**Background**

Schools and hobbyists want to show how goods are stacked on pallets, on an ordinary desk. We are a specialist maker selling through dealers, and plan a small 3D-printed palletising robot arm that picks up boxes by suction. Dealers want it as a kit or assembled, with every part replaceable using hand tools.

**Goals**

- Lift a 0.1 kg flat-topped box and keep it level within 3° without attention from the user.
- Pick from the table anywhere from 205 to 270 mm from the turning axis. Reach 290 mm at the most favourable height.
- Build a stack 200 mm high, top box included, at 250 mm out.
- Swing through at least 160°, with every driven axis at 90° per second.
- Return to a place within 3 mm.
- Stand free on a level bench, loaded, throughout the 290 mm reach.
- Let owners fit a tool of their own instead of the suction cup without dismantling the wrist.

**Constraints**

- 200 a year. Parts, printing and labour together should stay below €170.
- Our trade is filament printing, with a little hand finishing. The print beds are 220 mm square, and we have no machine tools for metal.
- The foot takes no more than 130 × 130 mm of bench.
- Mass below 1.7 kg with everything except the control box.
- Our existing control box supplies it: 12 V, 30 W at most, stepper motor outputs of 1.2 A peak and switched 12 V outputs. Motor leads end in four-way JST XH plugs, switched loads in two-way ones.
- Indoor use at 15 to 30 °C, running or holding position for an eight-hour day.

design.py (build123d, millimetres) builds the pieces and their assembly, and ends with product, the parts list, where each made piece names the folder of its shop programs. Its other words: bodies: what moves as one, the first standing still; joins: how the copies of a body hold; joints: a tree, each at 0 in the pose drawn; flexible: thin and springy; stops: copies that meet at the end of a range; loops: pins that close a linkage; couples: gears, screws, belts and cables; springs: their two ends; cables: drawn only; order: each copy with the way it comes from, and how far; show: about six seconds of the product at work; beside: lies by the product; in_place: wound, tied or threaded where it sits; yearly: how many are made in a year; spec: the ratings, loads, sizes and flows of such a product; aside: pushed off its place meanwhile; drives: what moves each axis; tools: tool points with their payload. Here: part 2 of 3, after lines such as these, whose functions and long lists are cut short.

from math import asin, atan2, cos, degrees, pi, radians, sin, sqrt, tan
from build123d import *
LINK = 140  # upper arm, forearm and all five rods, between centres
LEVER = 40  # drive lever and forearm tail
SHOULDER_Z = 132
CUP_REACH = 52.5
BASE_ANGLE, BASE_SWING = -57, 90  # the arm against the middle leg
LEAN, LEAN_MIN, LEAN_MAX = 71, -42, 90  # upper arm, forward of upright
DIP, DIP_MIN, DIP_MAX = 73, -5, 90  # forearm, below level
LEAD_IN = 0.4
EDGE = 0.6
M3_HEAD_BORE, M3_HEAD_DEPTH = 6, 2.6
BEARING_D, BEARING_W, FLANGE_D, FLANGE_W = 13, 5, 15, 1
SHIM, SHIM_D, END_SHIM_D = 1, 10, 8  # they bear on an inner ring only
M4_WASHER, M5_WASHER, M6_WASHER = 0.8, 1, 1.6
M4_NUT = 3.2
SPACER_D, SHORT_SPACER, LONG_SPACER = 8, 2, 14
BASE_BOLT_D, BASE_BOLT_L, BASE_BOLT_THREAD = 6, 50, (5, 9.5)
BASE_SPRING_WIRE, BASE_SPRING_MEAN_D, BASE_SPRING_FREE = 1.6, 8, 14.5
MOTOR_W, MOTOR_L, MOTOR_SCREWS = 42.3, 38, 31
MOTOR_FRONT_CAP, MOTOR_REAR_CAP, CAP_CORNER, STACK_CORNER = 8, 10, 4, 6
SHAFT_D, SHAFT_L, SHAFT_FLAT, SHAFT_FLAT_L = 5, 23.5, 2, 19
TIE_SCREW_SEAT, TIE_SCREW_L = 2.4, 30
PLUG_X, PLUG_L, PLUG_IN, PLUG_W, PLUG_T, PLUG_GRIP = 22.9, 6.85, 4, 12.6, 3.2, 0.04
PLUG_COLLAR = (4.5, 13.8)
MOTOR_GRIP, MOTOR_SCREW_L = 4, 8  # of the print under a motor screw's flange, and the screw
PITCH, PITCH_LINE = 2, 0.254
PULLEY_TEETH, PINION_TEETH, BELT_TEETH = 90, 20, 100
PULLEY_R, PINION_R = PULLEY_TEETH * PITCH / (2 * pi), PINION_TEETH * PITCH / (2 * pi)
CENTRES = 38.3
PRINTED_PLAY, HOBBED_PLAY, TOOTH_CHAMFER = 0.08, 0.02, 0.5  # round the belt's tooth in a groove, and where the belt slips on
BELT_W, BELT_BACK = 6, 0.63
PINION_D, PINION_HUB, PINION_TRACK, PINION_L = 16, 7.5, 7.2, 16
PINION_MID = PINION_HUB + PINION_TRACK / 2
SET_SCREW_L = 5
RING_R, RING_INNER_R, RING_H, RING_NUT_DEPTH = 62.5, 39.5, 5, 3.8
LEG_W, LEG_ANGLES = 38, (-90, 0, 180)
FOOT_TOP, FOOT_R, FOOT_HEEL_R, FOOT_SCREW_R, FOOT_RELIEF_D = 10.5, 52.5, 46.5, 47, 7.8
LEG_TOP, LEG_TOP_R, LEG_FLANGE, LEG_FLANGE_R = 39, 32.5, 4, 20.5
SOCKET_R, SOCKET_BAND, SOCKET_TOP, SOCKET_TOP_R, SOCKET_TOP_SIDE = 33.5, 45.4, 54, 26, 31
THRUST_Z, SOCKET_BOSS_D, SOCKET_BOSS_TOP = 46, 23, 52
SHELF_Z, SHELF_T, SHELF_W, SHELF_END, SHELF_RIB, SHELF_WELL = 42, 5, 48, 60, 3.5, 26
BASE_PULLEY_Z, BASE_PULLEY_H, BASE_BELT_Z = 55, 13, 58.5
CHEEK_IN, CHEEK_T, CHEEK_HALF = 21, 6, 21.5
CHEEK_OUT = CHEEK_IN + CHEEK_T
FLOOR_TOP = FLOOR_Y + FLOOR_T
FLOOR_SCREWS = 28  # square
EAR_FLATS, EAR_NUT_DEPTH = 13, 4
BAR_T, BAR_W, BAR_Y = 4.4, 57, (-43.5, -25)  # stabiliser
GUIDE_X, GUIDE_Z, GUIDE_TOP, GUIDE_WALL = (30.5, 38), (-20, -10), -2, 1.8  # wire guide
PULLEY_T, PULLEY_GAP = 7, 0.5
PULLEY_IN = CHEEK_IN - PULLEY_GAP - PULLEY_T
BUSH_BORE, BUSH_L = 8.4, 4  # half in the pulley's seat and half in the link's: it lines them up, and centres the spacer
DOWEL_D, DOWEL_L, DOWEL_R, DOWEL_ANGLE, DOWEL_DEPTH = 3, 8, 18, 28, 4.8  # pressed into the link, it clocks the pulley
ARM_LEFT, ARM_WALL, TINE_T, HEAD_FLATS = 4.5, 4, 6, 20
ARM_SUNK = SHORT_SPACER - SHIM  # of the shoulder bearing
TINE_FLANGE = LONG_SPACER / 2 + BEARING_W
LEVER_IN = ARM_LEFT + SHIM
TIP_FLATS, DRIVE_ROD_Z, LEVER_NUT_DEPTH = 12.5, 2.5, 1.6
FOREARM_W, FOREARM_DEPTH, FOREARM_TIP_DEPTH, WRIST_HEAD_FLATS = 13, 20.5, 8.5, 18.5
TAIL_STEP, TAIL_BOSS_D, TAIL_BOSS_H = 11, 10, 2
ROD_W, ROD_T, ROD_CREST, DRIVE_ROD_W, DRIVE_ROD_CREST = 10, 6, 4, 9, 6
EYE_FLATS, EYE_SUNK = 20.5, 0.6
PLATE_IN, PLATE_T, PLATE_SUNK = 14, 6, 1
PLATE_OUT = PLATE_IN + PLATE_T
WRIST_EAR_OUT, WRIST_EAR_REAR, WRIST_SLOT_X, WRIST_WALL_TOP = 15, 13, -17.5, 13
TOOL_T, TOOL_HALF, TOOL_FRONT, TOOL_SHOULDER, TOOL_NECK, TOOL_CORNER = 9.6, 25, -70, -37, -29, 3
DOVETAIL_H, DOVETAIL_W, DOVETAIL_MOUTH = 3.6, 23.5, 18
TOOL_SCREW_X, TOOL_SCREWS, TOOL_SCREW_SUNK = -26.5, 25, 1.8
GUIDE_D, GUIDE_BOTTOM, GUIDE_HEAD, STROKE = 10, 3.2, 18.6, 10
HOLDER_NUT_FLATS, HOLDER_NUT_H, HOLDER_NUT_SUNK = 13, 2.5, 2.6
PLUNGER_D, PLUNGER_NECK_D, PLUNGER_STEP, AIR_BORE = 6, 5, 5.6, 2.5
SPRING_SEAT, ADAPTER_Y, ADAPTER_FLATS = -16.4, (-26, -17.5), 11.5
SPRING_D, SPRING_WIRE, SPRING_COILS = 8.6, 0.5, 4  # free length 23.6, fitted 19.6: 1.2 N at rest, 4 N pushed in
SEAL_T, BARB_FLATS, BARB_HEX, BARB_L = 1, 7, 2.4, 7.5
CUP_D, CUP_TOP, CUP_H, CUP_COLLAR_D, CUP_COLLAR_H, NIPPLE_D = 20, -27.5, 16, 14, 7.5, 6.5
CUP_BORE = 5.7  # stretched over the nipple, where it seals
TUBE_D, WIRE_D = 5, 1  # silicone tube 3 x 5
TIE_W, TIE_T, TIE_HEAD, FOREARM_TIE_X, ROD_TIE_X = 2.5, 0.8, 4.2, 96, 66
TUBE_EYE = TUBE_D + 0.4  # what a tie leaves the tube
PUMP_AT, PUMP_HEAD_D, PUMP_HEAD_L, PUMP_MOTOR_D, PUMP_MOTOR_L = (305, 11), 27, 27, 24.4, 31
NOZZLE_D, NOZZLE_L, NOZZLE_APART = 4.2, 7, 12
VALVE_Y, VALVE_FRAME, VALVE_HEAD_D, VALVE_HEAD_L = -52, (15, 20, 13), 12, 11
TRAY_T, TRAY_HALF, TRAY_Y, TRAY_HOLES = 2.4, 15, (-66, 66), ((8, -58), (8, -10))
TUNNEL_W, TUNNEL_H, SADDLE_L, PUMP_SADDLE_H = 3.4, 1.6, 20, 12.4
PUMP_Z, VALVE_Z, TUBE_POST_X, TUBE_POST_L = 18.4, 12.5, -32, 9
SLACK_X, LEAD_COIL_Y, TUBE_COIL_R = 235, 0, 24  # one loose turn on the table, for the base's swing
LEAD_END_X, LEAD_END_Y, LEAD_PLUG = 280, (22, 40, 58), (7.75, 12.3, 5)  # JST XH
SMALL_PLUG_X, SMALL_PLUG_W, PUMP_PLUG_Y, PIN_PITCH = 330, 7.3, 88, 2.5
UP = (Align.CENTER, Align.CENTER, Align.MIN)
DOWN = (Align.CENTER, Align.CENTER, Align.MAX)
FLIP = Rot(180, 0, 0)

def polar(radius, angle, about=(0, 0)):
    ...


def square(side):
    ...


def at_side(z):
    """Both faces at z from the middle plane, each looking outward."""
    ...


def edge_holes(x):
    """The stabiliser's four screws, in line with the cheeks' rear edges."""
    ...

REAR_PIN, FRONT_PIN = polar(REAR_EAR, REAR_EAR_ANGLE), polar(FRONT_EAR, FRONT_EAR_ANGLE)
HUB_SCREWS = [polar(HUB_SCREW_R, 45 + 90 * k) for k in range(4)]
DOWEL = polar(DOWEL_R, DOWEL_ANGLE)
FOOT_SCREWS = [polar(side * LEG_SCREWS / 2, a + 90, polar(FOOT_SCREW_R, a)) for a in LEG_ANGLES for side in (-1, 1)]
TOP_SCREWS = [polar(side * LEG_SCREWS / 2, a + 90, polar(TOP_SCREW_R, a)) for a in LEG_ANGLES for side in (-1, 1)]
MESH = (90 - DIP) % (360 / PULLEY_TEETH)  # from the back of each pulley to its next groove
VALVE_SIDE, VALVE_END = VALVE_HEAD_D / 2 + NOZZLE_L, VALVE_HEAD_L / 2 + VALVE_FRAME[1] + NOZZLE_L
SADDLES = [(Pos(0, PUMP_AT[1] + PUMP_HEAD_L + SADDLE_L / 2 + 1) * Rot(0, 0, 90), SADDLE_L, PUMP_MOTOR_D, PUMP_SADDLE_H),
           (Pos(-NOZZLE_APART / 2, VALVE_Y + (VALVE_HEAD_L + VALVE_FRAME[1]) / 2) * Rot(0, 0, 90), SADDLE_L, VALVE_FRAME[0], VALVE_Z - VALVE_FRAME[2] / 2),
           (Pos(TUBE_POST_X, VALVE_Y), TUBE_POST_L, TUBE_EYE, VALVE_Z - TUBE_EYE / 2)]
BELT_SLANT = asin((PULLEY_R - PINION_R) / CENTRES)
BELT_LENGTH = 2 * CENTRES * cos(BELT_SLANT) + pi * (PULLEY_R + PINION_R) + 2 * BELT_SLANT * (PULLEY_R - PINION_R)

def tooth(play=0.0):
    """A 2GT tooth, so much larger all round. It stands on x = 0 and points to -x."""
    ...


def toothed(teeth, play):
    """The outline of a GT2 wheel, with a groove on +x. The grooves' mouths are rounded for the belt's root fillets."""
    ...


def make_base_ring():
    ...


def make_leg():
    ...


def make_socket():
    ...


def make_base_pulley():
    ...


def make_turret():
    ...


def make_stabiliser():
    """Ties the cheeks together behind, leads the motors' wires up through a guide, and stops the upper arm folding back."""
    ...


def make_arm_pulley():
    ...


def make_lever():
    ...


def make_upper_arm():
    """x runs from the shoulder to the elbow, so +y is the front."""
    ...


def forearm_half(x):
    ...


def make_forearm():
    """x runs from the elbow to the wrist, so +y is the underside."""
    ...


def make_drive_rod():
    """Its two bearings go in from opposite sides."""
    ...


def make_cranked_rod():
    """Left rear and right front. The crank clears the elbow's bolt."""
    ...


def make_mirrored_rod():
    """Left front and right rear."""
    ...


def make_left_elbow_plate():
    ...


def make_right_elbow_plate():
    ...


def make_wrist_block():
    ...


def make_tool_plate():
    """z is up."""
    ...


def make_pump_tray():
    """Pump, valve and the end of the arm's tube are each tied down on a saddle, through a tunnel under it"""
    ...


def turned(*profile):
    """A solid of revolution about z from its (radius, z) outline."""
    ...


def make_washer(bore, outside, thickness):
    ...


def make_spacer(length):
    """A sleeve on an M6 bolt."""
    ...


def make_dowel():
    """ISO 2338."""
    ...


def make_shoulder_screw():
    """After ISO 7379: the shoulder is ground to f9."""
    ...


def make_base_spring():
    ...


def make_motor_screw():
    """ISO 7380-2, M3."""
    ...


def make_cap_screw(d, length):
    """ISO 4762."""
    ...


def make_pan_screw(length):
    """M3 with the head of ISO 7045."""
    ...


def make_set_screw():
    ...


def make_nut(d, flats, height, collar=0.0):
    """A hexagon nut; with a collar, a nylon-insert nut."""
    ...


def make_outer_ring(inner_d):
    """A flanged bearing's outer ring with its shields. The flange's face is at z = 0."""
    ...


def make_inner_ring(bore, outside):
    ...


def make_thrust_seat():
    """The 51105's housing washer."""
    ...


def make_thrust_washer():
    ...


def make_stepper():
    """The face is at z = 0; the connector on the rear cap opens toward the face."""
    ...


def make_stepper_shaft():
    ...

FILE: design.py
def make_motor_plug():
    """JST PH, six ways. Its collar stands out on one side."""
    with BuildPart() as plug:
        Box(PLUG_T, PLUG_W, PLUG_L, align=UP)
        with Locations((-PLUG_T / 2, 0, PLUG_IN)):
            Box(*PLUG_COLLAR, PLUG_L - PLUG_IN, align=(Align.MIN, Align.CENTER, Align.MIN))
    return plug.part


def make_lead_plug(width):
    """JST XH, with two keying ribs; the wires enter at x = 0."""
    length, _, height = LEAD_PLUG
    with BuildPart() as plug:
        Box(length, width, height, align=(Align.MIN, Align.CENTER, Align.MIN))
        with Locations(*((length, side * (width / 2 - 1.5), height) for side in (1, -1))):
            Box(0.75 * length, 0.8, 0.7, align=(Align.MAX, Align.CENTER, Align.MIN))
    return plug.part


def make_pinion():
    with BuildPart() as pinion:
        extrude(toothed(PINION_TEETH, HOBBED_PLAY), amount=PINION_L)
        Cylinder(PINION_D / 2, PINION_HUB, align=UP)
        with Locations((0, 0, PINION_L)):
            Cylinder(PINION_D / 2, PINION_L - PINION_HUB - PINION_TRACK, align=DOWN)
        chamfer(pinion.faces().sort_by(Axis.Z)[0].edges(), LEAD_IN)
        Hole(SHAFT_D / 2)
        with Locations(*(Rot(0, 0, turn) * Pos(0, 0, PINION_HUB / 2) * Rot(0, 90, 0) for turn in (0, 90))):
            Cylinder(1.5, PINION_D, align=UP, mode=Mode.SUBTRACT)
    return pinion.part


def belt_loop(out):
    """The area inside a line that lies so far outside the pitch line. The pinion is on +x."""
    slant, big, small = degrees(BELT_SLANT), PULLEY_R + out, PINION_R + out
    with BuildSketch(mode=Mode.PRIVATE) as loop:
        with BuildLine():
            wheel = CenterArc((0, 0), big, 90 - slant, 180 + 2 * slant)
            pinion = CenterArc((CENTRES, 0), small, slant - 90, 180 - 2 * slant)
            Line(wheel @ 1, pinion @ 0)
            Line(pinion @ 1, wheel @ 0)
        make_face()
    return loop.sketch


def belt_tooth(s):
    """The place on the pitch line so far along from the back of the pulley, with x outward."""
    side, s = (1, s) if s <= BELT_LENGTH / 2 else (-1, BELT_LENGTH - s)
    wrap, span, slant = PULLEY_R * (pi / 2 + BELT_SLANT), CENTRES * cos(BELT_SLANT), degrees(BELT_SLANT)
    if s < wrap:
        angle = 180 - degrees(s / PULLEY_R)
        x, y = polar(PULLEY_R, angle)
    elif s < wrap + span:
        angle = 90 - slant
        x, y = polar(s - wrap, -slant, polar(PULLEY_R, angle))
    else:
        angle = degrees((BELT_LENGTH / 2 - s) / PINION_R)
        x, y = polar(PINION_R, angle, (CENTRES, 0))
    return Pos(x, side * y) * Rot(0, 0, side * angle)


def make_belt():
    start = radians(MESH) * PULLEY_R
    land = 0.01 - PITCH_LINE
    with BuildPart() as belt:
        with BuildSketch():
            add(belt_loop(BELT_BACK - PITCH_LINE))
            add(belt_loop(land), mode=Mode.SUBTRACT)
            with Locations(*(belt_tooth(start + k * BELT_LENGTH / BELT_TEETH) * Pos(land, 0) for k in range(BELT_TEETH))):
                add(tooth())
        extrude(amount=BELT_W / 2, both=True)
    return belt.part


def make_holder_guide():
    shoulder, wide, narrow = PLUNGER_STEP + STROKE, PLUNGER_D / 2 + 0.03, PLUNGER_NECK_D / 2 + 0.03
    return turned((wide, GUIDE_BOTTOM), (GUIDE_D / 2, GUIDE_BOTTOM), (GUIDE_D / 2, GUIDE_HEAD - EDGE), (GUIDE_D / 2 - EDGE, GUIDE_HEAD),
                  (narrow, GUIDE_HEAD), (narrow, shoulder), (wide, shoulder))


def make_holder_plunger():
    """The hollow plunger with its hexagonal adapter and nipple below, and the tube's barb on top."""
    hexagon, barb = GUIDE_HEAD + SEAL_T, GUIDE_HEAD + SEAL_T + BARB_HEX
    bead = CUP_TOP - CUP_COLLAR_H / 2
    with BuildPart() as plunger:
        with BuildSketch(Plane.XZ):
            Polygon((0, bead - 3), (NIPPLE_D / 2, bead - 3), (NIPPLE_D / 2 + 0.7, bead), (NIPPLE_D / 2, bead), (NIPPLE_D / 2, CUP_TOP),
                    (SPRING_D / 2, CUP_TOP), (SPRING_D / 2, SPRING_SEAT), (PLUNGER_D / 2, SPRING_SEAT), (PLUNGER_D / 2, PLUNGER_STEP),
                    (PLUNGER_NECK_D / 2, PLUNGER_STEP), (PLUNGER_NECK_D / 2, barb + 1.5), (3, barb + 1.5), (2.6, barb + BARB_L / 2 + 0.5),
                    (3, barb + BARB_L / 2 + 0.5), (TUBE_D / 2, barb + BARB_L), (0, barb + BARB_L), align=None)
        revolve(axis=Axis.Z)
        for z, flats, height in ((ADAPTER_Y[0], ADAPTER_FLATS, ADAPTER_Y[1] - ADAPTER_Y[0]), (hexagon, BARB_FLATS, BARB_HEX)):
            with Locations((0, 0, z)):
                add(make_nut(AIR_BORE, flats, height))
        Hole(AIR_BORE / 2)
    return plunger.part


def make_holder_spring():
    length, radius = GUIDE_BOTTOM - SPRING_SEAT - SPRING_WIRE, (SPRING_D - SPRING_WIRE) / 2
    with BuildPart() as spring:
        with BuildLine():
            coil = Helix(length / SPRING_COILS, length, radius, center=(0, 0, SPRING_WIRE / 2))
        with BuildSketch(Plane(coil @ 0, z_dir=coil % 0)):
            Circle(SPRING_WIRE / 2)
        sweep(is_frenet=True)
    return spring.part


def make_cup():
    """One and a half folds; the collar's top is at z = 0."""
    collar, lip, bore, bead = CUP_COLLAR_D / 2, CUP_D / 2, CUP_BORE / 2, -CUP_COLLAR_H / 2
    return turned((bore, 0), (collar - 0.5, 0), (collar, -0.5), (collar, -CUP_COLLAR_H), (5.5, -CUP_COLLAR_H), (5.5, -8.3), (lip - 0.4, -11.2),
                  (lip - 0.4, -12), (6.8, -13.6), (lip, 0.5 - CUP_H), (lip, -CUP_H), (lip - 0.8, -CUP_H), (5.2, -13.5), (lip - 1.9, -11.6), (4.2, -8.8),
                  (bore, -8.8), (bore, bead - 3), (bore + 0.7, bead), (bore, bead))


def tie(inside, head):
    """A cable tie along x, round an outline in y and z. head: the place on that outline where its head stands, with z outward."""
    with BuildPart() as band:
        with BuildSketch(Plane.YZ):
            add(inside)
            offset(amount=TIE_T)
            add(inside, mode=Mode.SUBTRACT)
        extrude(amount=TIE_W / 2, both=True)
        with Locations(head * Pos(0, 0, TIE_T / 2)):
            Box(TIE_HEAD, TIE_HEAD, TIE_HEAD, align=UP)
    return band.part


def link_and_tube(depth, left, right):
    """The outline round a link, from z = right to left, and round the tube beside it."""
    tube = right - TUBE_EYE
    return Polygon((-depth / 2, left), (-depth / 2, right), (-TUBE_D / 2, tube), (TUBE_D / 2, tube), (depth / 2, right), (depth / 2, left),
                   align=None, mode=Mode.PRIVATE)


def make_forearm_tie():
    depth, half = 2 * forearm_half(FOREARM_TIE_X - TIE_W / 2), FOREARM_W / 2
    return tie(link_and_tube(depth, half, -half), Pos(0, depth / 2, half - TIE_HEAD / 2) * Rot(-90, 0, 0))


def make_rod_tie():
    """Its head lies behind the tube, clear of the upper arm when the arm is stretched out."""
    left = DRIVE_ROD_Z - M4_WASHER
    return tie(link_and_tube(DRIVE_ROD_W, left, left - ROD_T), Pos(0, 0, left - ROD_T - TUBE_EYE) * FLIP)


def make_tray_tie(width, top, rounded):
    """Through a saddle's tunnel and over what lies on the saddle."""
    roof = TRAY_T + TUNNEL_H
    with BuildSketch(mode=Mode.PRIVATE) as inside:
        with Locations((0, roof)):
            Rectangle(width, top - roof - rounded * width / 2, align=(Align.CENTER, Align.MIN))
        if rounded:
            with Locations((0, top - width / 2)):
                Circle(width / 2)
    return tie(inside.sketch, Pos(0, 0, top))


def make_pump_head():
    """The nozzles point to +z."""
    with BuildPart() as head:
        Cylinder(PUMP_HEAD_D / 2, PUMP_HEAD_L, align=DOWN)
        chamfer(head.edges().filter_by(GeomType.CIRCLE), 1)
        with Locations((0, NOZZLE_APART / 2), (0, -NOZZLE_APART / 2)):
            Cylinder(NOZZLE_D / 2, NOZZLE_L, align=UP)
            with Locations((0, 0, NOZZLE_L)):
                Hole(AIR_BORE / 2, 2 * NOZZLE_L)
        with Locations((0, 0, -NOZZLE_L)):  # the valve chamber
            Cylinder(NOZZLE_APART / 2 + AIR_BORE, NOZZLE_L / 2, align=DOWN, mode=Mode.SUBTRACT)
    return head.part


def make_pump_motor():
    with BuildPart() as motor:
        Cylinder(PUMP_MOTOR_D / 2, PUMP_MOTOR_L, align=DOWN)
        fillet(motor.faces().sort_by(Axis.Z)[0].edges(), 1)
        with Locations((0, 0, -PUMP_MOTOR_L)):
            Cylinder(3.2, 2, align=DOWN)
            with Locations((0, NOZZLE_APART * 0.75), (0, -NOZZLE_APART * 0.75)):
                Box(2, 0.5, 4, align=DOWN)
    return motor.part


def make_valve():
    """Lies along y. The cup's port points to -x, the pump's to +y and the vent to -y."""
    ports = [(Rot(0, -90, 0), VALVE_SIDE), (Rot(-90, 0, 0), VALVE_END), (Rot(90, 0, 0), VALVE_HEAD_L / 2 + NOZZLE_L)]
    with BuildPart() as valve:
        Cylinder(VALVE_HEAD_D / 2, VALVE_HEAD_L, rotation=(90, 0, 0))
        with Locations((0, VALVE_HEAD_L / 2)):
            Box(*VALVE_FRAME, align=(Align.CENTER, Align.MIN, Align.CENTER))
        for heading, length in ports:
            with Locations(heading):
                Cylinder(NOZZLE_D / 2, length, align=UP)
            with Locations(heading * Pos(0, 0, length)):
                Hole(AIR_BORE / 2, NOZZLE_L)
    return valve.part


# Frames of the links, and the places of what they carry
PEDESTAL = Rot(0, 0, -90 - BASE_ANGLE)
SHOULDER = Pos(0, 0, SHOULDER_Z) * Rot(90, 0, 0)
ELBOW = SHOULDER * Pos(*polar(LINK, 90 + LEAN))
WRIST = ELBOW * Pos(*polar(LINK, 180 + DIP))
UPPER_ARM, DRIVE_LEVER, FOREARM = SHOULDER * Rot(0, 0, 90 + LEAN), SHOULDER * Rot(0, 0, DIP), ELBOW * Rot(0, 0, 180 + DIP)
DRIVE_ROD = SHOULDER * Pos(*polar(LEVER, DIP)) * Rot(0, 0, 90 + LEAN)
TOOL = WRIST * Rot(-90, 0, 0)
HOLDER = TOOL * Pos(-CUP_REACH, 0)
ROD_GAP = M4_WASHER + BEARING_W + EYE_SUNK - ROD_T
REAR_RODS = [ELBOW * Pos(*REAR_PIN) * Rot(0, 0, 270 + LEAN) * face for face in at_side(CHEEK_OUT + ROD_GAP)]
FRONT_RODS = [ELBOW * Pos(*FRONT_PIN) * Rot(0, 0, 180 + DIP) * face for face in at_side(PLATE_OUT + ROD_GAP)]
ARM_PULLEYS = [DRIVE_LEVER * Pos(0, 0, PULLEY_IN), UPPER_ARM * Pos(0, 0, -PULLEY_IN) * FLIP]

# The three drives, in the order base, elbow (left), shoulder (right)
MOTORS = [PEDESTAL * Pos(0, CENTRES, SHELF_Z) * Rot(0, 0, 90), *(SHOULDER * Pos(0, -CENTRES) * face * FLIP for face in at_side(CHEEK_OUT))]
BELTS = [Pos(0, 0, BASE_BELT_Z) * Rot(0, 0, -BASE_ANGLE), *(SHOULDER * Pos(0, 0, side * (PULLEY_IN + PULLEY_T / 2)) * Rot(0, 0, -90) for side in (1, -1))]
PINIONS = [belt * Pos(CENTRES, 0) * Rot(0, 0, -MESH * PULLEY_TEETH / PINION_TEETH) * way * Pos(0, 0, -PINION_MID)
           for belt, way in zip(BELTS, (Location(), Location(), FLIP))]
SHAFTS = [PINIONS[0] * Pos(0, 0, SHELF_Z - BASE_BELT_Z + PINION_MID),
          *(pinion * Pos(0, 0, CHEEK_OUT - PULLEY_IN - PULLEY_T / 2 + PINION_MID) * FLIP for pinion in PINIONS[1:])]

# Each motor is set in its slots to the centres of its belt, and its four screws are all drawn tight (0.25 N m) before the pulley
# covers two of them. They hold about 160 N by friction, against 40 N from the belt. A straight 2 mm driver reaches the base motor's
# from above and the shoulder motor's through the other cheek's slots; for the elbow motor's its ball end leans 12 degrees, past
# the other cheek's edge
MOTOR_SEATS = [motor * Pos(x, y, MOTOR_GRIP) for motor in MOTORS for x, y in square(MOTOR_SCREWS)]

# The flange faces of the twelve F686: socket, pulleys, lever, upper arm, tines, plates, forearm
SOCKET_FLANGE, PULLEY_OUT, PLATE_FLANGE = LEG_TOP - FLANGE_W, PULLEY_IN + PULLEY_T, PLATE_OUT - PLATE_SUNK
JOINT_BEARINGS = [Pos(0, 0, SOCKET_BOSS_TOP), Pos(0, 0, SOCKET_FLANGE) * FLIP, *(SHOULDER * face for face in at_side(PULLEY_OUT)),
                  SHOULDER * Pos(0, 0, LEVER_IN) * FLIP, SHOULDER * Pos(0, 0, ARM_LEFT - ARM_SUNK), *(ELBOW * face for face in at_side(TINE_FLANGE)),
                  *(ELBOW * face for face in at_side(PLATE_FLANGE)), *(WRIST * face for face in at_side(BEARING_W))]

# What the four bolts grip
CHEEK_SPACER = CHEEK_OUT - PULLEY_OUT
LEVER_SPACER = PULLEY_OUT - LEVER_IN - 2 * BEARING_W
WRIST_SPACER = WRIST_EAR_OUT - BEARING_W
ELBOW_GRIP = PLATE_FLANGE + SHIM
BASE_BOLT_TOP = SHOULDER_Z + FLOOR_TOP + M6_WASHER
BASE_SPRING_Z = BASE_BOLT_TOP - BASE_BOLT_L
BASE_SPRING_L = SOCKET_FLANGE - SHIM - BASE_SPRING_Z

# The ten rod pivots: the face that the rod's washer lies on, looking at the rod, and the depth of the nut behind it
ROD_PIVOTS = [*((SHOULDER * Pos(*REAR_PIN) * face * Rot(0, 0, 30), CHEEK_T - EAR_NUT_DEPTH) for face in at_side(CHEEK_OUT)),
              *((ELBOW * Pos(*REAR_PIN) * face, CHEEK_OUT - PLATE_IN - EAR_NUT_DEPTH) for face in at_side(CHEEK_OUT)),
              *((joint * Pos(*FRONT_PIN) * face, PLATE_T) for joint in (ELBOW, WRIST) for face in at_side(PLATE_OUT)),
              (FOREARM * Pos(-LEVER, 0, DRIVE_ROD_Z - TAIL_BOSS_H) * FLIP, FOREARM_W / 2 - DRIVE_ROD_Z + TAIL_BOSS_H),
              (DRIVE_LEVER * Pos(LEVER, 0, DRIVE_ROD_Z) * FLIP, PULLEY_IN - LEVER_NUT_DEPTH - DRIVE_ROD_Z)]
ROD_BEARINGS = [*(face * Pos(0, 0, M4_WASHER + BEARING_W) for face, _ in ROD_PIVOTS[:-1]), ROD_PIVOTS[-1][0] * Pos(0, 0, M4_WASHER) * FLIP]
ROD_SCREWS = [face * Pos(0, 0, 2 * M4_WASHER + BEARING_W) for face, _ in ROD_PIVOTS]

# On the table
TRAY = Pos(PUMP_AT[0], 0)
PUMP = Pos(*PUMP_AT, PUMP_Z) * Rot(90, 0, 0) * Rot(0, 0, 90)
VALVE = TRAY * Pos(-NOZZLE_APART / 2, VALVE_Y, VALVE_Z)
VALVE_LEADS = VALVE_HEAD_L / 2 + VALVE_FRAME[1] - 2 * PIN_PITCH

if __name__ == "__main__":
    leg, pulley, cranked_rod, mirrored_rod = make_leg(), make_arm_pulley(), make_cranked_rod(), make_mirrored_rod()
    stepper, shaft, pinion, set_screw, plug = make_stepper(), make_stepper_shaft(), make_pinion(), make_set_screw(), make_motor_plug()
    joint_outer, joint_inner, rod_outer, rod_inner = make_outer_ring(8.2), make_inner_ring(6, 8.2), make_outer_ring(6.9), make_inner_ring(4, 6.9)
    cheek_spacer, short_spacer, long_spacer, wrist_spacer = (make_spacer(length) for length in (CHEEK_SPACER, SHORT_SPACER, LONG_SPACER, WRIST_SPACER))
    bush, dowel = make_washer(BUSH_BORE, BEARING_D, BUSH_L), make_dowel()
    rod_washer, bolt_washer, end_shim = make_washer(4.3, 9, M4_WASHER), make_washer(6.4, 12, M6_WASHER), make_washer(6.1, END_SHIM_D, SHIM)
    m4_10, m4_12, m4_16, m4_20 = (make_cap_screw(4, length) for length in (10, 12, 16, 20))
    hub_screw, tool_screw, tie_screw = (make_pan_screw(length) for length in (12, 16, TIE_SCREW_L))
    nut, lock_nut, holder_nut = make_nut(4, 7, M4_NUT), make_nut(6, 10, 5.2, collar=1.8), make_nut(GUIDE_D, HOLDER_NUT_FLATS, HOLDER_NUT_H)
    belt, motor_screw = make_belt(), make_motor_screw()
    lead_plug, small_plug = make_lead_plug(LEAD_PLUG[1]), make_lead_plug(SMALL_PLUG_W)
    assembly = Compound(children=[
        PEDESTAL * make_base_ring(),  # Base ring-1
        *[PEDESTAL * Rot(0, 0, angle) * leg for angle in LEG_ANGLES],  # Leg
        PEDESTAL * make_socket(),  # Socket-1
        Pos(0, 0, BASE_PULLEY_Z) * make_base_pulley(),  # Base pulley-1
        SHOULDER * make_turret(),  # Turret-1
        SHOULDER * make_stabiliser(),  # Stabiliser-1
        *[place * pulley for place in ARM_PULLEYS],  # Arm pulley
        DRIVE_LEVER * make_lever(),  # Lever-1
        UPPER_ARM * make_upper_arm(),  # Upper arm-1
        FOREARM * make_forearm(),  # Forearm-1
        DRIVE_ROD * Pos(0, 0, DRIVE_ROD_Z - M4_WASHER - ROD_T) * make_drive_rod(),  # Drive rod-1
        *[place * cranked_rod for place in (REAR_RODS[0], FRONT_RODS[1])],  # Cranked rod
        *[place * mirrored_rod for place in (REAR_RODS[1], FRONT_RODS[0])],  # Mirrored rod
        ELBOW * make_left_elbow_plate(),  # Left elbow plate-1
        ELBOW * make_right_elbow_plate(),  # Right elbow plate-1
        WRIST * make_wrist_block(),  # Wrist block-1
        TOOL * make_tool_plate(),  # Tool plate-1
        TRAY * make_pump_tray(),  # Pump tray-1
        *[place * stepper for place in MOTORS],  # Stepper
        *[place * shaft for place in SHAFTS],  # Stepper shaft
        *[place * Pos(x, y, TIE_SCREW_SEAT - MOTOR_L) * FLIP * tie_screw for place in MOTORS for x, y in square(MOTOR_SCREWS)],  # Stepper tie screw
        *[seat * motor_screw for seat in MOTOR_SEATS],  # Motor screw, nylon patch
        *[place * Pos(PLUG_X, 0, MOTOR_REAR_CAP - MOTOR_L - PLUG_IN) * plug for place in MOTORS],  # Motor plug
        *[place * pinion for place in PINIONS],  # Pinion
        *[place * Rot(0, 0, turn) * Pos(tip + SET_SCREW_L, 0, PINION_HUB / 2) * Rot(0, 90, 0) * set_screw
          for place in PINIONS for turn, tip in ((0, SHAFT_FLAT), (90, SHAFT_D / 2))],  # Set screw, nylon patch
        *[place * belt for place in BELTS],  # Belt
        Pos(0, 0, THRUST_Z) * make_thrust_seat(),  # Thrust bearing-1
        Pos(0, 0, THRUST_Z) * make_thrust_washer(),  # Thrust bearing ring-1
        *[place * joint_outer for place in JOINT_BEARINGS],  # Joint bearing
        *[place * joint_inner for place in JOINT_BEARINGS],  # Joint bearing ring
        *[place * rod_outer for place in ROD_BEARINGS],  # Rod bearing
        *[place * rod_inner for place in ROD_BEARINGS],  # Rod bearing ring
        *[place * Pos(0, 0, -BUSH_L / 2) * bush for place in ARM_PULLEYS],  # Locating bush
        *[place * Pos(*DOWEL, -DOWEL_L / 2) * dowel for place in ARM_PULLEYS],  # Dowel
        Pos(0, 0, SOCKET_FLANGE - SHIM) * make_washer(6.1, SHIM_D, SHIM),  # Shim-1
        *[ELBOW * face * end_shim for face in at_side(PLATE_FLANGE)],  # End shim
        *[SHOULDER * face * cheek_spacer for face in at_side(PULLEY_OUT)],  # Cheek spacer
        SHOULDER * Pos(0, 0, LEVER_IN + BEARING_W) * make_spacer(LEVER_SPACER),  # Lever spacer-1
        *[place * long_spacer for place in (SHOULDER * Pos(0, 0, BEARING_W - PULLEY_OUT), ELBOW * Pos(0, 0, -LONG_SPACER / 2))],  # Arm spacer
        *[ELBOW * face * short_spacer for face in at_side(TINE_FLANGE)],  # Short spacer
        SHOULDER * Pos(0, 0, LEVER_IN - SHORT_SPACER) * short_spacer,  # Short spacer-3
        *[WRIST * face * wrist_spacer for face in at_side(BEARING_W)],  # Wrist spacer
        Pos(0, 0, BASE_BOLT_TOP) * make_shoulder_screw(),  # Base bolt-1
        Pos(0, 0, BASE_SPRING_Z) * make_base_spring(),  # Base spring-1
        Pos(0, 0, BASE_SPRING_Z) * FLIP * make_washer(5.3, 10, M5_WASHER),  # Spring seat washer-1
        Pos(0, 0, BASE_SPRING_Z - M5_WASHER) * FLIP * make_nut(5, 8, 4.7, collar=1.5),  # Base nut-1
        SHOULDER * at_side(CHEEK_OUT + M6_WASHER)[1] * make_cap_screw(6, 65),  # Shoulder bolt-1
        ELBOW * at_side(ELBOW_GRIP)[1] * make_cap_screw(6, 50),  # Elbow bolt-1
        WRIST * at_side(WRIST_EAR_OUT + M6_WASHER)[1] * make_cap_screw(6, 40),  # Wrist bolt-1
        *[joint * at_side(z)[1] * bolt_washer for joint, z in ((SHOULDER, CHEEK_OUT), (WRIST, WRIST_EAR_OUT))],  # Bolt washer
        Pos(0, 0, BASE_BOLT_TOP - M6_WASHER) * bolt_washer,  # Bolt washer-3
        *[joint * Pos(0, 0, z) * Rot(0, 0, 30) * lock_nut for joint, z in ((SHOULDER, CHEEK_OUT), (ELBOW, ELBOW_GRIP), (WRIST, WRIST_EAR_OUT))],  # Lock nut
        *[face * Pos(0, 0, z) * rod_washer for z in (0, M4_WASHER + BEARING_W) for face, _ in ROD_PIVOTS],  # Rod washer
        *[place * m4_12 for place in ROD_SCREWS[:2]],  # Ear screw, nylon patch
        *[place * m4_16 for place in ROD_SCREWS[4:9]],  # Rod screw, nylon patch
        *[place * m4_20 for place in (*ROD_SCREWS[2:4], ROD_SCREWS[9])],  # Long rod screw, nylon patch
        *[face * Pos(0, 0, -depth) * FLIP * nut for face, depth in ROD_PIVOTS],  # Rod nut
        *[PEDESTAL * Pos(x, y, FOOT_TOP) * m4_10 for x, y in FOOT_SCREWS],  # Foot screw, nylon patch
        *[PEDESTAL * Pos(x, y, SOCKET_BAND) * m4_16 for x, y in TOP_SCREWS],  # Leg screw, nylon patch

        *[PEDESTAL * Pos(x, y, z - M4_NUT) * Rot(0, 0, LEG_ANGLES[k // 2] + 90) * nut
          for spots, z in ((FOOT_SCREWS, RING_NUT_DEPTH), (TOP_SCREWS, LEG_TOP - LEG_FLANGE)) for k, (x, y) in enumerate(spots)],  # Leg nut
        *[Pos(x, y, SHOULDER_Z + FLOOR_TOP - M3_HEAD_DEPTH) * hub_screw for x, y in square(FLOOR_SCREWS)],  # Hub screw
        *[place * Pos(x, y, PULLEY_T - M3_HEAD_DEPTH) * hub_screw for place in ARM_PULLEYS for x, y in HUB_SCREWS],  # Hub screw
        *[SHOULDER * place * hub_screw for place in edge_holes(CHEEK_HALF + BAR_T)],  # Stabiliser screw
        *[TOOL * Pos(TOOL_SCREW_X, side * TOOL_SCREWS / 2, TOOL_T - TOOL_SCREW_SUNK) * tool_screw for side in (1, -1)],  # Tool screw
        HOLDER * make_holder_guide(),  # Holder guide-1
        HOLDER * make_holder_plunger(),  # Holder plunger-1
        HOLDER * Pos(0, 0, GUIDE_HEAD) * make_washer(PLUNGER_NECK_D, 8, SEAL_T),  # Holder seal-1
        HOLDER * Pos(0, 0, SPRING_SEAT) * make_holder_spring(),  # Holder spring-1
        *[HOLDER * Pos(0, 0, z) * holder_nut for z in (DOVETAIL_H + HOLDER_NUT_SUNK - HOLDER_NUT_H, TOOL_T)],  # Holder nut
        HOLDER * Pos(0, 0, CUP_TOP) * make_cup(),  # Suction cup-1
        FOREARM * Pos(FOREARM_TIE_X, 0) * make_forearm_tie(),  # Forearm tie-1
        DRIVE_ROD * Pos(ROD_TIE_X, 0) * make_rod_tie(),  # Rod tie-1
        TRAY * SADDLES[0][0] * make_tray_tie(PUMP_MOTOR_D, PUMP_Z + PUMP_MOTOR_D / 2, True),  # Pump tie-1
        TRAY * SADDLES[1][0] * make_tray_tie(VALVE_FRAME[0], VALVE_Z + VALVE_FRAME[2] / 2, False),  # Valve tie-1
        TRAY * SADDLES[2][0] * make_tray_tie(TUBE_EYE, VALVE_Z + TUBE_EYE / 2, True),  # Tube tie-1
        PUMP * make_pump_head(),  # Pump head-1
        PUMP * Pos(0, 0, -PUMP_HEAD_L) * make_pump_motor(),  # Pump motor-1
        *[Pos(LEAD_END_X, y) * lead_plug for y in LEAD_END_Y],  # Lead plug
        Pos(SMALL_PLUG_X, PUMP_PLUG_Y) * small_plug,  # Pump plug-1
        VALVE * make_valve(),  # Valve-1
        Pos(SMALL_PLUG_X, VALVE_Y + VALVE_LEADS) * small_plug,  # Valve plug-1
    ])


def n(piece, *numbers):
    return [f"{piece}-{k}" for k in numbers]


def point(frame, *xyz):
    return [round(v, 3) for v in (frame * Pos(*xyz)).position]


def way(frame, *xyz):
    return [round(v, 4) for v in (frame * Pos(*xyz)).position - frame.position]


def via(body, frame, at, heading):
    return [body, point(frame, *at), way(frame, *heading)]


def printed(name, material="PLA"):
    return {"folder": name.lower().replace(" ", "_"), "material": material, "finish": "#9098a3 plastic"}


def thread(male, d, pitch, start, end):
    return {"male": male, "d": d, "pitch": pitch, "from": list(start), "to": list(end)}


def steel(name, **more):
    return {"bought": name, "material": "steel", "finish": "chrome", **more}


def forming_screw(length, finish):
    return steel(f"thread-forming pan screw DIN 7500 M3x{length}", finish=finish, threads=[thread(True, 3, -0.5, (0, 0, 0), (0, 0, -length))])


def hinge(name, on, moves, frame, *at, **more):
    return {"name": name, "type": "hinge", "on": on, "moves": moves, "at": point(frame, *at), "axis": way(frame, 0, 0, 1), **more}


def loop(first, second, frame, *at):
    return {"between": [first, second], "at": point(frame, *at), "axis": way(frame, 0, 0, 1)}


def put(copies, side=None, travel=30):
    return {"put": copies, "from": side, "travel": travel} if side else {"put": copies}


def joint_bearing(k, side):
    return put([f"Joint bearing-{k}", f"Joint bearing ring-{k}"], side, 10)


def rod_group(name, copy, *bearings):
    pressed = [put([f"Rod bearing-{k}", f"Rod bearing ring-{k}"], way(ROD_BEARINGS[k - 1], 0, 0, 1), 10) for k in bearings]
    return {"group": name, "steps": [put([copy]), *pressed]}


def motor_group(k):
    return {"group": f"motor {k}", "steps": [
        put([f"Stepper-{k}", f"Stepper shaft-{k}"]), put(n("Stepper tie screw", *range(4 * k - 3, 4 * k + 1)), way(MOTORS[k - 1], 0, 0, -1), 35),
        put([f"Pinion-{k}"], way(MOTORS[k - 1], 0, 0, 1)),
        put([f"Set screw, nylon patch-{2 * k - 1}"], way(PINIONS[k - 1], 1, 0, 0), 10),
        put([f"Set screw, nylon patch-{2 * k}"], way(PINIONS[k - 1], 0, 1, 0), 10)]}


def pivot(k):
    """What is clamped to the link that carries rod pivot k."""
    screw = [*n("Ear screw, nylon patch", 1, 2), *n("Long rod screw, nylon patch", 1, 2),
             *n("Rod screw, nylon patch", 1, 2, 3, 4, 5), "Long rod screw, nylon patch-3"][k - 1]
    return [screw, f"Rod nut-{k}", f"Rod bearing ring-{k}", *n("Rod washer", k, k + len(ROD_PIVOTS))]


def hang_rod(name, pivots, side, travel=20):
    return [put(n("Rod washer", *pivots), side, 5), put([f"@{name}"], side, travel),
            put(n("Rod washer", *(k + len(ROD_PIVOTS) for k in pivots)), side, 5), put([pivot(k)[0] for k in pivots], side, 22)]


def motor_parts(k):
    four = range(4 * k - 3, 4 * k + 1)
    return [f"Stepper-{k}", f"Motor plug-{k}", *n("Stepper tie screw", *four), *n("Motor screw, nylon patch", *four)]


def fit_motor(k, side, travel):
    return [put([f"@motor {k}"], side, travel), put(n("Motor screw, nylon patch", *range(4 * k - 3, 4 * k + 1)), [-v for v in side], 12)]


def pulley_group(k, outside, inside, spacer):
    return {"group": f"pulley {k}", "steps": [put([f"Arm pulley-{k}"]), joint_bearing(k + 2, outside),
                                              put([f"Locating bush-{k}"], inside, 8), put([spacer], inside, 8)]}


def round_pinion(*angles):
    """The straight moves of an arm pulley from its place, at BELT_ON from its pinion, so many degrees to the rear."""
    spots = [(0, CENTRES), *(polar(BELT_ON, 90 - angle) for angle in angles)]
    return [way(SHOULDER, b[0] - a[0], b[1] - a[1], 0) for a, b in zip(spots, spots[1:])]


def rotor_parts(k):
    return [f"Stepper shaft-{k}", f"Pinion-{k}", *n("Set screw, nylon patch", 2 * k - 1, 2 * k)]


def wire(*through, finish="black rubber"):
    return {"d": WIRE_D, "finish": finish, "through": list(through)}


def from_plug(body, k, across):
    return via(body, MOTORS[k - 1], (PLUG_X, across, MOTOR_REAR_CAP - MOTOR_L - PLUG_IN + PLUG_L), (0, 0, 1))


def coil(y, radius, d):
    """One loose turn that comes in along +x, winds toward -y down to the table, and leaves under its own start."""
    return [via("pedestal", Pos(SLACK_X, y - radius, d / 2 + (d + 3) * (1 - turn / 360)) * Rot(0, 0, -turn), (0, radius, 0), (1, 0, 0))
            for turn in range(0, 361, 90)]


def to_plug(k, across, slack=True):
    y = LEAD_END_Y[k] + across
    table = coil(y, y - LEAD_COIL_Y, WIRE_D) if slack else [["pedestal", [SLACK_X, y, WIRE_D], [1, 0, 0]]]
    return [*table, ["pedestal", [LEAD_END_X, y, LEAD_PLUG[2] / 2], [1, 0, 0]]]


def turret_wire(k, side, w):
    """From the left (side 1) or right (-1) motor, behind the stabiliser, up through its guide and down to the table."""
    x, z, bow = sum(GUIDE_X) / 2 - side * 0.8, sum(GUIDE_Z) / 2 + side * w, 6 + side * 0.8
    return wire(from_plug("turret", k, -side * w),
                via("turret", SHOULDER, (x - 2, w - CENTRES - 2, side * 32), (0.25, -0.1, -side)),
                via("turret", SHOULDER, (x, w - CENTRES - 3, sum(GUIDE_Z) / 2 + side * 10), (0, 0, -side)),
                via("turret", SHOULDER, (x, BAR_Y[1] - 6, z), (0, 1, 0)), via("turret", SHOULDER, (x, GUIDE_TOP - 1.5, z), (0, 1, 0)),
                via("turret", SHOULDER, (x + bow, GUIDE_TOP - 1.5 + bow, z), (1, 0, 0)),
                via("turret", SHOULDER, (67 + side / 2, -29 + side / 2, z), (0.68, -0.73, 0)),
                ["pedestal", [125, 5 - z - 3 * side, 51 + side], [0.75, 0.1, -0.65]], *to_plug((1 - side) // 2, -side * w))


def base_wire(w):
    """Up the motor's side, in an arch behind the pedestal and down to the table."""
    start = from_plug("pedestal", 1, w)
    x, y, _ = start[1]
    return wire(start, ["pedestal", [x + 2, y + 2, SHELF_Z], [0.1, 0.1, 1]], ["pedestal", [49, 54 + w, 56], [1, 0, 0]],
                ["pedestal", [78, 53 + w, 41], [0.85, 0, -0.5]], ["pedestal", [122, 53 + w, 29], [1, 0, -0.12]], *to_plug(2, w, slack=False))


def pump_wire(side, finish):
    tab = (0, side * NOZZLE_APART * 0.75, -PUMP_HEAD_L - PUMP_MOTOR_L - 4)
    pin = [SMALL_PLUG_X, PUMP_PLUG_Y + side * PIN_PITCH / 2, LEAD_PLUG[2] / 2]
    return wire(via("pedestal", PUMP, tab, (0, 0, -1)), ["pedestal", pin, [1, 0, 0]], finish=finish)


def valve_wire(side, finish):
    y = VALVE_LEADS + side * PIN_PITCH / 2
    pin = [SMALL_PLUG_X, VALVE_Y + y, LEAD_PLUG[2] / 2]
    return wire(via("pedestal", VALVE, (VALVE_FRAME[0] / 2, y, 0), (1, 0, 0)), ["pedestal", pin, [1, 0, 0]], finish=finish)


def tube(*through):
    return {"d": TUBE_D, "finish": "#ecebe6 plastic", "through": list(through)}


LEFT, RIGHT, ABOVE, BELOW, FRONT, BEHIND = [0, -1, 0], [0, 1, 0], [0, 0, 1], [0, 0, -1], [-1, 0, 0], [1, 0, 0]
RIBBON = [(k - 1.5) * WIRE_D for k in range(4)]
STEPPER = "stepper motor 17HS4401S, NEMA 17, 42 x 38, 1.5 A, 0.4 N m"
HOLDER_UNIT = "sprung suction cup holder M10x1, stroke 10"
PUMP_UNIT = "diaphragm vacuum pump 370, 12 V 3 W, -50 kPa"
F686, F624, THRUST = "flanged ball bearing F686ZZ 6 x 13 x 5", "flanged ball bearing F624ZZ 4 x 13 x 5", "thrust ball bearing 51105 25 x 42 x 11"
RATIO, SPEED = PULLEY_TEETH / PINION_TEETH, 90  # degrees a second at the joint
HOLDING, HOLDING_AMPS, DRIVER_AMPS, STEP_MARGIN = 0.4, 1.5, 1.2, 0.7  # N m with both phases at that current; the drivers' amplitude
STALL = HOLDING * DRIVER_AMPS / (sqrt(2) * HOLDING_AMPS) * RATIO
BELT_ON = 37  # centres at which a pulley enters its belt, which is then 2.1 slack; its rim clears the pinion's hub by 0.6
BOLT_BACK = {"Shoulder bolt-1": [0, 31, 0]}  # its tip stands just short of the lever
PAYLOAD = 0.1

product = {
    "name": "3D-printed palletising robot arm with suction cup",
    "yearly": 200,
    "pieces": {
        **{name: printed(name) for name in ("Base ring", "Leg", "Base pulley", "Stabiliser", "Arm pulley", "Lever", "Upper arm", "Forearm", "Drive rod",
                                            "Cranked rod", "Mirrored rod", "Left elbow plate", "Right elbow plate", "Wrist block", "Tool plate")},
        **{name: printed(name, "PETG") for name in ("Socket", "Turret", "Pump tray")},  # these carry the warm motors
        # The motor's end caps are aluminium, and only the front one is tapped
        "Stepper": {"bought": STEPPER, "material": "steel", "finish": "black paint", "grams": 252,
                    "threads": [thread(False, 3, 0.5, (x, y, 0), (x, y, TIE_SCREW_SEAT - MOTOR_L)) for x, y in square(MOTOR_SCREWS)]},
        "Stepper shaft": steel(STEPPER),
        "Stepper tie screw": {"bought": f"ISO7045 M3x{TIE_SCREW_L}", "finish": "zinc steel"},
        "Pinion": {"bought": "GT2 pulley, 20 teeth, 2 mm pitch, bore 5", "material": "aluminium", "finish": "aluminium",
                   "threads": [thread(False, 3, 0.5, (*polar(PINION_D / 2, a), PINION_HUB / 2), (*polar(SHAFT_D / 2, a), PINION_HUB / 2)) for a in (0, 90)]},
        "Belt": {"bought": "GT2 toothed belt, 2 mm pitch, 200 x 6, closed", "material": "rubber", "finish": "black rubber"},
        "Thrust bearing": steel(THRUST), "Thrust bearing ring": steel(THRUST),
        "Joint bearing": steel(F686), "Joint bearing ring": steel(F686),
        "Rod bearing": steel(F624), "Rod bearing ring": steel(F624),
        "Shim": steel(f"shim washer 6 x {SHIM_D} x {SHIM}"), "End shim": steel(f"shim washer 6 x {END_SHIM_D} x {SHIM}"),
        **{name: steel(f"spacer sleeve 6 x {SPACER_D} x {length:g}") for name, length in (
            ("Cheek spacer", CHEEK_SPACER), ("Lever spacer", LEVER_SPACER), ("Arm spacer", LONG_SPACER), ("Short spacer", SHORT_SPACER),
            ("Wrist spacer", WRIST_SPACER))},
        "Locating bush": steel(f"spacer sleeve {BUSH_BORE} x {BEARING_D} x {BUSH_L}"),
        "Dowel": {"bought": f"ISO2338 {DOWEL_D}x{DOWEL_L}", "finish": "stainless steel"},
        "Base bolt": steel(f"shoulder screw {BASE_BOLT_D} x {BASE_BOLT_L}, M5", finish="stainless steel", threads=[
            thread(True, BASE_BOLT_THREAD[0], 0.8, (0, 0, -BASE_BOLT_L), (0, 0, -BASE_BOLT_L - BASE_BOLT_THREAD[1]))]),
        "Base spring": steel(f"compression spring DIN 2098 {BASE_SPRING_WIRE} x {BASE_SPRING_MEAN_D} x {BASE_SPRING_FREE}, 37 N/mm", material="spring steel"),
        # Screws that turn or shake are locked by a dry patch to DIN 267-28, as a liquid lock would craze the prints
        **{name: {"bought": size, "finish": "stainless steel"} for name, size in (
            ("Base nut", "ISO7040 M5"), ("Spring seat washer", "ISO7089 M5"),
            ("Shoulder bolt", "ISO4762 M6x65"), ("Elbow bolt", "ISO4762 M6x50"), ("Wrist bolt", "ISO4762 M6x40"),
            ("Bolt washer", "ISO7089 M6"), ("Lock nut", "ISO7040 M6"), ("Rod washer", "ISO7089 M4"), ("Ear screw, nylon patch", "ISO4762 M4x12"),
            ("Rod screw, nylon patch", "ISO4762 M4x16"), ("Long rod screw, nylon patch", "ISO4762 M4x20"), ("Rod nut", "ISO4032 M4"),
            ("Foot screw, nylon patch", "ISO4762 M4x10"), ("Leg screw, nylon patch", "ISO4762 M4x16"), ("Leg nut", "ISO4032 M4"),
            ("Set screw, nylon patch", "ISO4026 M3x5"))},
        "Motor screw, nylon patch": steel(f"flanged button head screw ISO 7380-2 M3x{MOTOR_SCREW_L}", finish="blackened steel",
                                          threads=[thread(True, 3, 0.5, (0, 0, 0), (0, 0, -MOTOR_SCREW_L))]),
        "Hub screw": forming_screw(12, "blackened steel"), "Stabiliser screw": forming_screw(12, "blackened steel"), "Tool screw": forming_screw(16, "chrome"),
        "Holder guide": {"bought": HOLDER_UNIT, "material": "brass", "finish": "chrome",
                         "threads": [thread(True, GUIDE_D, 1, (0, 0, GUIDE_BOTTOM), (0, 0, GUIDE_HEAD))]},
        "Holder plunger": {"bought": HOLDER_UNIT, "material": "brass", "finish": "chrome"},
        "Holder seal": {"bought": HOLDER_UNIT, "material": "PA6", "finish": "#c8503c plastic"},
        "Holder spring": {"bought": HOLDER_UNIT, "material": "spring steel", "finish": "chrome", "flexible": True},
        "Holder nut": {"bought": "panel nut M10x1, 13 across flats", "material": "brass", "finish": "chrome",
                       "threads": [thread(False, GUIDE_D, 1, (0, 0, 0), (0, 0, HOLDER_NUT_H))]},
        "Suction cup": {"bought": "bellows suction cup 20 mm", "material": "silicone", "finish": "#ecebe6 plastic"},
        **{name: {"bought": "cable tie 2.5 x 100", "material": "PA6", "finish": "white plastic", "flexible": True}
           for name in ("Forearm tie", "Rod tie", "Valve tie", "Tube tie")},
        "Pump tie": {"bought": "cable tie 2.5 x 150", "material": "PA6", "finish": "white plastic", "flexible": True},
        "Motor plug": {"bought": "plug JST PHR-6", "material": "PA6", "finish": "white plastic"},
        "Lead plug": {"bought": "plug JST XHP-4, 3 A", "material": "PA6", "finish": "white plastic"},
        **{name: {"bought": "plug JST XHP-2, 3 A", "material": "PA6", "finish": "white plastic"} for name in ("Pump plug", "Valve plug")},
        "Valve": steel("3-way solenoid air valve 0520, 12 V 2.5 W", finish="zinc steel", grams=16),
        "Pump head": {"bought": PUMP_UNIT, "material": "ABS", "finish": "white plastic", "grams": 14},
        "Pump motor": steel(PUMP_UNIT, finish="zinc steel", grams=46),
    },
    "bodies": {
        "pedestal": ["Base ring-1"],
        "turret": ["Turret-1", "Base pulley-1", "Stabiliser-1", *motor_parts(2), *motor_parts(3), *n("Belt", 2, 3), "Thrust bearing ring-1",
                   "Base bolt-1", "Bolt washer-3", "Shim-1", "Base spring-1", "Spring seat washer-1", "Base nut-1",
                   "Shoulder bolt-1", "Bolt washer-1", "Lock nut-1", *n("Joint bearing ring", *range(1, 7)),
                   *n("Cheek spacer", 1, 2), "Lever spacer-1", "Short spacer-3", "Arm spacer-1",
                   *n("Hub screw", 1, 2, 3, 4), *n("Stabiliser screw", 1, 2, 3, 4), *pivot(1), *pivot(2)],
        "upper arm": ["Upper arm-1", "Arm pulley-2", "Locating bush-2", "Dowel-2", *n("Hub screw", 9, 10, 11, 12), *n("Joint bearing", 4, 6, 7, 8)],
        "lever": ["Lever-1", "Arm pulley-1", "Locating bush-1", "Dowel-1", *n("Hub screw", 5, 6, 7, 8), *n("Joint bearing", 3, 5), *pivot(10)],
        "forearm": ["Forearm-1", "Elbow bolt-1", "Lock nut-2", "Arm spacer-2", *n("Short spacer", 1, 2), *n("End shim", 1, 2),
                    *n("Joint bearing ring", 7, 8, 9, 10), *n("Joint bearing", 11, 12), *pivot(9), "Forearm tie-1"],
        "drive rod": ["Drive rod-1", *n("Rod bearing", 9, 10), "Rod tie-1"],
        "left plate": ["Left elbow plate-1", "Joint bearing-9", *pivot(3), *pivot(5)],
        "right plate": ["Right elbow plate-1", "Joint bearing-10", *pivot(4), *pivot(6)],
        "left rear rod": ["Cranked rod-1", *n("Rod bearing", 1, 3)],
        "right rear rod": ["Mirrored rod-1", *n("Rod bearing", 2, 4)],
        "left front rod": ["Mirrored rod-2", *n("Rod bearing", 5, 7)],
        "right front rod": ["Cranked rod-2", *n("Rod bearing", 6, 8)],
        "wrist": ["Wrist block-1", "Wrist bolt-1", "Bolt washer-2", "Lock nut-3", *n("Wrist spacer", 1, 2), *n("Joint bearing ring", 11, 12),
                  *pivot(7), *pivot(8), "Tool plate-1", *n("Tool screw", 1, 2), "Holder guide-1", *n("Holder nut", 1, 2), "Holder spring-1"],
        "plunger": ["Holder plunger-1", "Holder seal-1", "Suction cup-1"],
        "base rotor": rotor_parts(1), "elbow rotor": rotor_parts(2), "shoulder rotor": rotor_parts(3),
    },
    "joins": [
        *([f"Joint bearing-{k + 1}", seat, "press"] for k, seat in enumerate((
            "Socket-1", "Socket-1", "Arm pulley-1", "Arm pulley-2", "Lever-1", *["Upper arm-1"] * 3,
            "Left elbow plate-1", "Right elbow plate-1", *["Forearm-1"] * 2))),
        *([f"Rod bearing-{k + 1}", seat, "press"] for k, seat in enumerate((
            *["Cranked rod-1", "Mirrored rod-1"] * 2, *["Mirrored rod-2", "Cranked rod-2"] * 2, *["Drive rod-1"] * 2))),
        *(pair for k, link in ((1, "Lever-1"), (2, "Upper arm-1")) for pair in (
            [f"Locating bush-{k}", f"Arm pulley-{k}", "press"], [f"Locating bush-{k}", link, "press"], [f"Dowel-{k}", link, "press"],
            [f"Cheek spacer-{k}", "Turret-1", "press"], [f"Wrist spacer-{k}", "Wrist block-1", "press"])),
        ["Arm spacer-2", "Forearm-1", "press"],
        *([f"Motor plug-{k}", f"Stepper-{k}", "press"] for k in (1, 2, 3)),  # a friction lock that is pulled by hand
        ["Suction cup-1", "Holder plunger-1", "snap"], ["Forearm tie-1", "Forearm-1", "tie"], ["Rod tie-1", "Drive rod-1", "tie"],
        *([f"{name} tie-1", "Pump tray-1", "tie"] for name in ("Pump", "Valve", "Tube")), ["Pump tie-1", "Pump motor-1", "tie"], ["Valve tie-1", "Valve-1", "tie"],
    ],
    "joints": [
        hinge("base", "pedestal", "turret", Location(), 0, 0, THRUST_Z, range=[-BASE_SWING - BASE_ANGLE, BASE_SWING - BASE_ANGLE]),
        # Shoulder and elbow limit each other: the controller keeps the angle between upper arm and forearm from 38 to 150 degrees,
        # past which the forearm or the drive rod meets the upper arm. The cup reaches the table from 183 to 301 out.
        hinge("shoulder", "turret", "upper arm", SHOULDER, 0, 0, 0, range=[LEAN_MIN - LEAN, LEAN_MAX - LEAN], after={"elbow": 20 - DIP}),
        hinge("elbow", "turret", "lever", SHOULDER, 0, 0, LEVER_IN, range=[DIP_MIN - DIP, DIP_MAX - DIP], after={"shoulder": 45 - LEAN}),
        hinge("forearm pivot", "upper arm", "forearm", ELBOW, 0, 0, 0),
        hinge("wrist", "forearm", "wrist", WRIST, 0, 0, 0),
        hinge("drive rod pivot", "lever", "drive rod", DRIVE_ROD, 0, 0, 0),
        *(joint for side, z in (("left", 1), ("right", -1)) for joint in (
            hinge(f"{side} plate pivot", "forearm", f"{side} plate", ELBOW, 0, 0, z * PLATE_OUT),
            hinge(f"{side} rear rod pivot", "turret", f"{side} rear rod", SHOULDER, *REAR_PIN, z * (CHEEK_OUT + ROD_T / 2)),
            hinge(f"{side} front rod pivot", f"{side} plate", f"{side} front rod", ELBOW, *FRONT_PIN, z * (PLATE_OUT + ROD_T / 2)))),
        {"name": "plunger", "type": "slide", "on": "wrist", "moves": "plunger", "at": point(HOLDER, 0, 0, GUIDE_BOTTOM), "axis": ABOVE, "range": [0, STROKE]},
        hinge("base motor", "pedestal", "base rotor", MOTORS[0], 0, 0, 0),
        hinge("elbow motor", "turret", "elbow rotor", SHOULDER, 0, -CENTRES, CHEEK_OUT),
        hinge("shoulder motor", "turret", "shoulder rotor", SHOULDER, 0, -CENTRES, -CHEEK_OUT),
    ],
    "loops": [
        loop("drive rod", "forearm", DRIVE_ROD, LINK, 0, 0),
        *(pin for side, z in (("left", 1), ("right", -1)) for pin in (
            loop(f"{side} rear rod", f"{side} plate", ELBOW, *REAR_PIN, z * (CHEEK_OUT + ROD_T / 2)),
            loop(f"{side} front rod", "wrist", WRIST, *FRONT_PIN, z * (PLATE_OUT + ROD_T / 2)))),
    ],
    "couples": [{"follows": f"{joint} motor", "drive": joint, "between": [f"Pinion-{k}", wheel], "belt": f"Belt-{k}", "ratio": RATIO}
                for k, joint, wheel in ((1, "base", "Base pulley-1"), (2, "elbow", "Arm pulley-1"), (3, "shoulder", "Arm pulley-2"))],
    "stops": [{"joint": "plunger", "at": 0, "between": ["Holder seal-1", "Holder guide-1"]},
              {"joint": "plunger", "at": STROKE, "between": ["Holder plunger-1", "Holder guide-1"]}],
    "springs": [{"copy": "Holder spring-1", "from": ["plunger", point(HOLDER, 0, 0, SPRING_SEAT)], "to": ["wrist", point(HOLDER, 0, 0, GUIDE_BOTTOM)]}],
    # An A4988 keeps the vector sum of the two phase currents at its amplitude. Peak is the torque at which steps are then lost.
    "drives": [{"joint": joint, "by": [f"Stepper-{k}", f"Stepper shaft-{k}"], "rated": round(STEP_MARGIN * STALL, 2), "peak": round(STALL, 2), "speed": SPEED}
               for k, joint in ((1, "base"), (3, "shoulder"), (2, "elbow"))],
    "tools": [{"on": "Suction cup-1", "at": point(HOLDER, 0, 0, CUP_TOP - CUP_H), "payload_kg": PAYLOAD}],
    # One rail: 12 V 5 A from a short-circuit-proof mains adapter, through the latching power switch of the control box.
    # The box is a cabinet of its own and is left out
    #   base stepper,     1.2 A peak: A4988 driver Z, four wires from Lead plug-3 to Motor plug-1
    #   elbow stepper,    1.2 A peak: A4988 driver X, four wires from Lead plug-1 to Motor plug-2
    #   shoulder stepper, 1.2 A peak: A4988 driver Y, four wires from Lead plug-2 to Motor plug-3
    #   pump, 12 V 0.25 A: MOSFET output with a flyback diode, red and black wires from Pump plug-1 to its tabs
    #   valve, 12 V 0.2 A: MOSFET output with a flyback diode, red and black wires from Valve plug-1. At rest it joins the cup
    #     to the pump; switched on for a moment, it shuts off the pump and vents the cup, which lets go
    # Each driver has its heat sink. A motor (1.5 ohm a phase) loses 2.2 W and stays near 45 C, standing or running, all shift.
    # The wires are AWG 26 and the plugs bear 2 A. The arm has no brake, encoder, sensor or fan: it is set to its home pose by hand,
    # and the power switch stops the drives and lets it sink.
    "cables": [
        *(base_wire(w) for w in RIBBON),
        *(turret_wire(k, side, w) for k, side in ((2, 1), (3, -1)) for w in RIBBON),
        pump_wire(1, "red plastic"), pump_wire(-1, "black rubber"), valve_wire(1, "red plastic"), valve_wire(-1, "black rubber"),
        # Air goes from the cup through the plunger, the long tube and the valve to the pump, and out of its free nozzle.
        tube(via("pedestal", VALVE, (0, VALVE_END, 0), (0, 1, 0)), via("pedestal", PUMP, (0, NOZZLE_APART / 2, NOZZLE_L), (0, 0, -1))),
        # The long tube is tied with slack. From the barb to the forearm's tie it is 121 long and hangs in a loop behind the forearm, which
        # the highest forearm draws out to 119, bends included. From tie to tie it is 224 long, of which the stretched arm needs 215.
        tube(
            via("plunger", WRIST, (-CUP_REACH, GUIDE_HEAD + SEAL_T + BARB_HEX + BARB_L, 0), (0, 1, 0)),
            via("wrist", WRIST, (-27, 47, -7), (1, -0.2, -0.1)), via("wrist", WRIST, (-10, 36, -13), (0.3, -0.7, -0.6)),
            via("forearm", FOREARM, (119, 1, -24), (-0.2, 1, 0.2)), via("forearm", FOREARM, (109, 9, -15), (-0.7, -0.2, 0.7)),
            via("forearm", FOREARM, (FOREARM_TIE_X, 0, -(FOREARM_W + TUBE_EYE) / 2), (-1, -0.4, 0)),
            via("forearm", FOREARM, (55, -14, -17), (-1, -0.2, 0.1)), via("forearm", FOREARM, (20, -22, -1), (-0.8, -0.3, 0.4)),
            via("right plate", ELBOW, (11, 24, -5), (0.9, -0.1, -0.4)), via("drive rod", DRIVE_ROD, (101, 3, -22), (-0.9, -0.3, 0.1)),
            via("drive rod", DRIVE_ROD, (ROD_TIE_X, 0, DRIVE_ROD_Z - M4_WASHER - ROD_T - TUBE_EYE / 2), (-1, 0, 0)),
            via("turret", SHOULDER, (80, -14, -8), (0.8, -0.6, 0)),  # it hangs free from the rod's tie on; this point only leads its curve
            ["pedestal", [150, 0, 61], [0.72, -0.2, -0.66]],
            *coil(VALVE_Y, TUBE_COIL_R, TUBE_D), via("pedestal", TRAY, (TUBE_POST_X - TUBE_POST_L / 2, VALVE_Y, VALVE_Z), (1, 0, 0)),
            via("pedestal", VALVE, (-VALVE_SIDE, 0, 0), (1, 0, 0))),
    ],
    "order": [
        motor_group(1), motor_group(2), motor_group(3),
        {"group": "stand", "steps": [put(["Base ring-1"]), put(n("Leg nut", *range(1, 7)), BELOW, 8),
                                     put(n("Leg", 1, 2, 3), ABOVE), put(n("Foot screw, nylon patch", *range(1, 7)), ABOVE, 15)]},
        {"group": "socket", "steps": [put(["Socket-1"]), joint_bearing(1, ABOVE), joint_bearing(2, BELOW), *fit_motor(1, BELOW, 40)]},
        {"group": "turret", "steps": [
            put(["Turret-1"]), put(["Rod nut-1"], RIGHT, 8), put(["Rod nut-2"], LEFT, 8), put(["Base pulley-1"], BELOW),
            put(n("Hub screw", 1, 2, 3, 4), ABOVE, 15)]},
        pulley_group(1, LEFT, RIGHT, "Lever spacer-1"), pulley_group(2, RIGHT, LEFT, "Arm spacer-1"),
        # Each link's shoulder bearing goes in last: a flat drift on both its rings presses it until it meets the spacer
        {"group": "lever", "steps": [put(["Lever-1"]), put(["Rod nut-10", "Dowel-1"], LEFT, 8),
                                     put(["@pulley 1"], LEFT), put(n("Hub screw", 5, 6, 7, 8), LEFT, 15), joint_bearing(5, RIGHT)]},
        {"group": "upper arm", "steps": [put(["Upper arm-1"]), joint_bearing(8, RIGHT), put(["Dowel-2"], RIGHT, 8),
                                         put(["@pulley 2"], RIGHT), put(n("Hub screw", 9, 10, 11, 12), RIGHT, 15), joint_bearing(6, LEFT)]},
        # The forearm has 1 of room on each side in the block; the spacers are then pressed through the ears until they are flush
        {"group": "forearm", "steps": [put(["Forearm-1"]), put(["Arm spacer-2"], RIGHT, 20), joint_bearing(12, RIGHT), joint_bearing(11, LEFT),
                                       put(["Wrist block-1"], FRONT, 40), put(["Wrist spacer-1"], LEFT, 15), put(["Wrist spacer-2"], RIGHT, 15),
                                       put(["Bolt washer-2"], RIGHT, 5), put(["Wrist bolt-1"], RIGHT, 45), put(["Lock nut-3"], LEFT, 12)]},
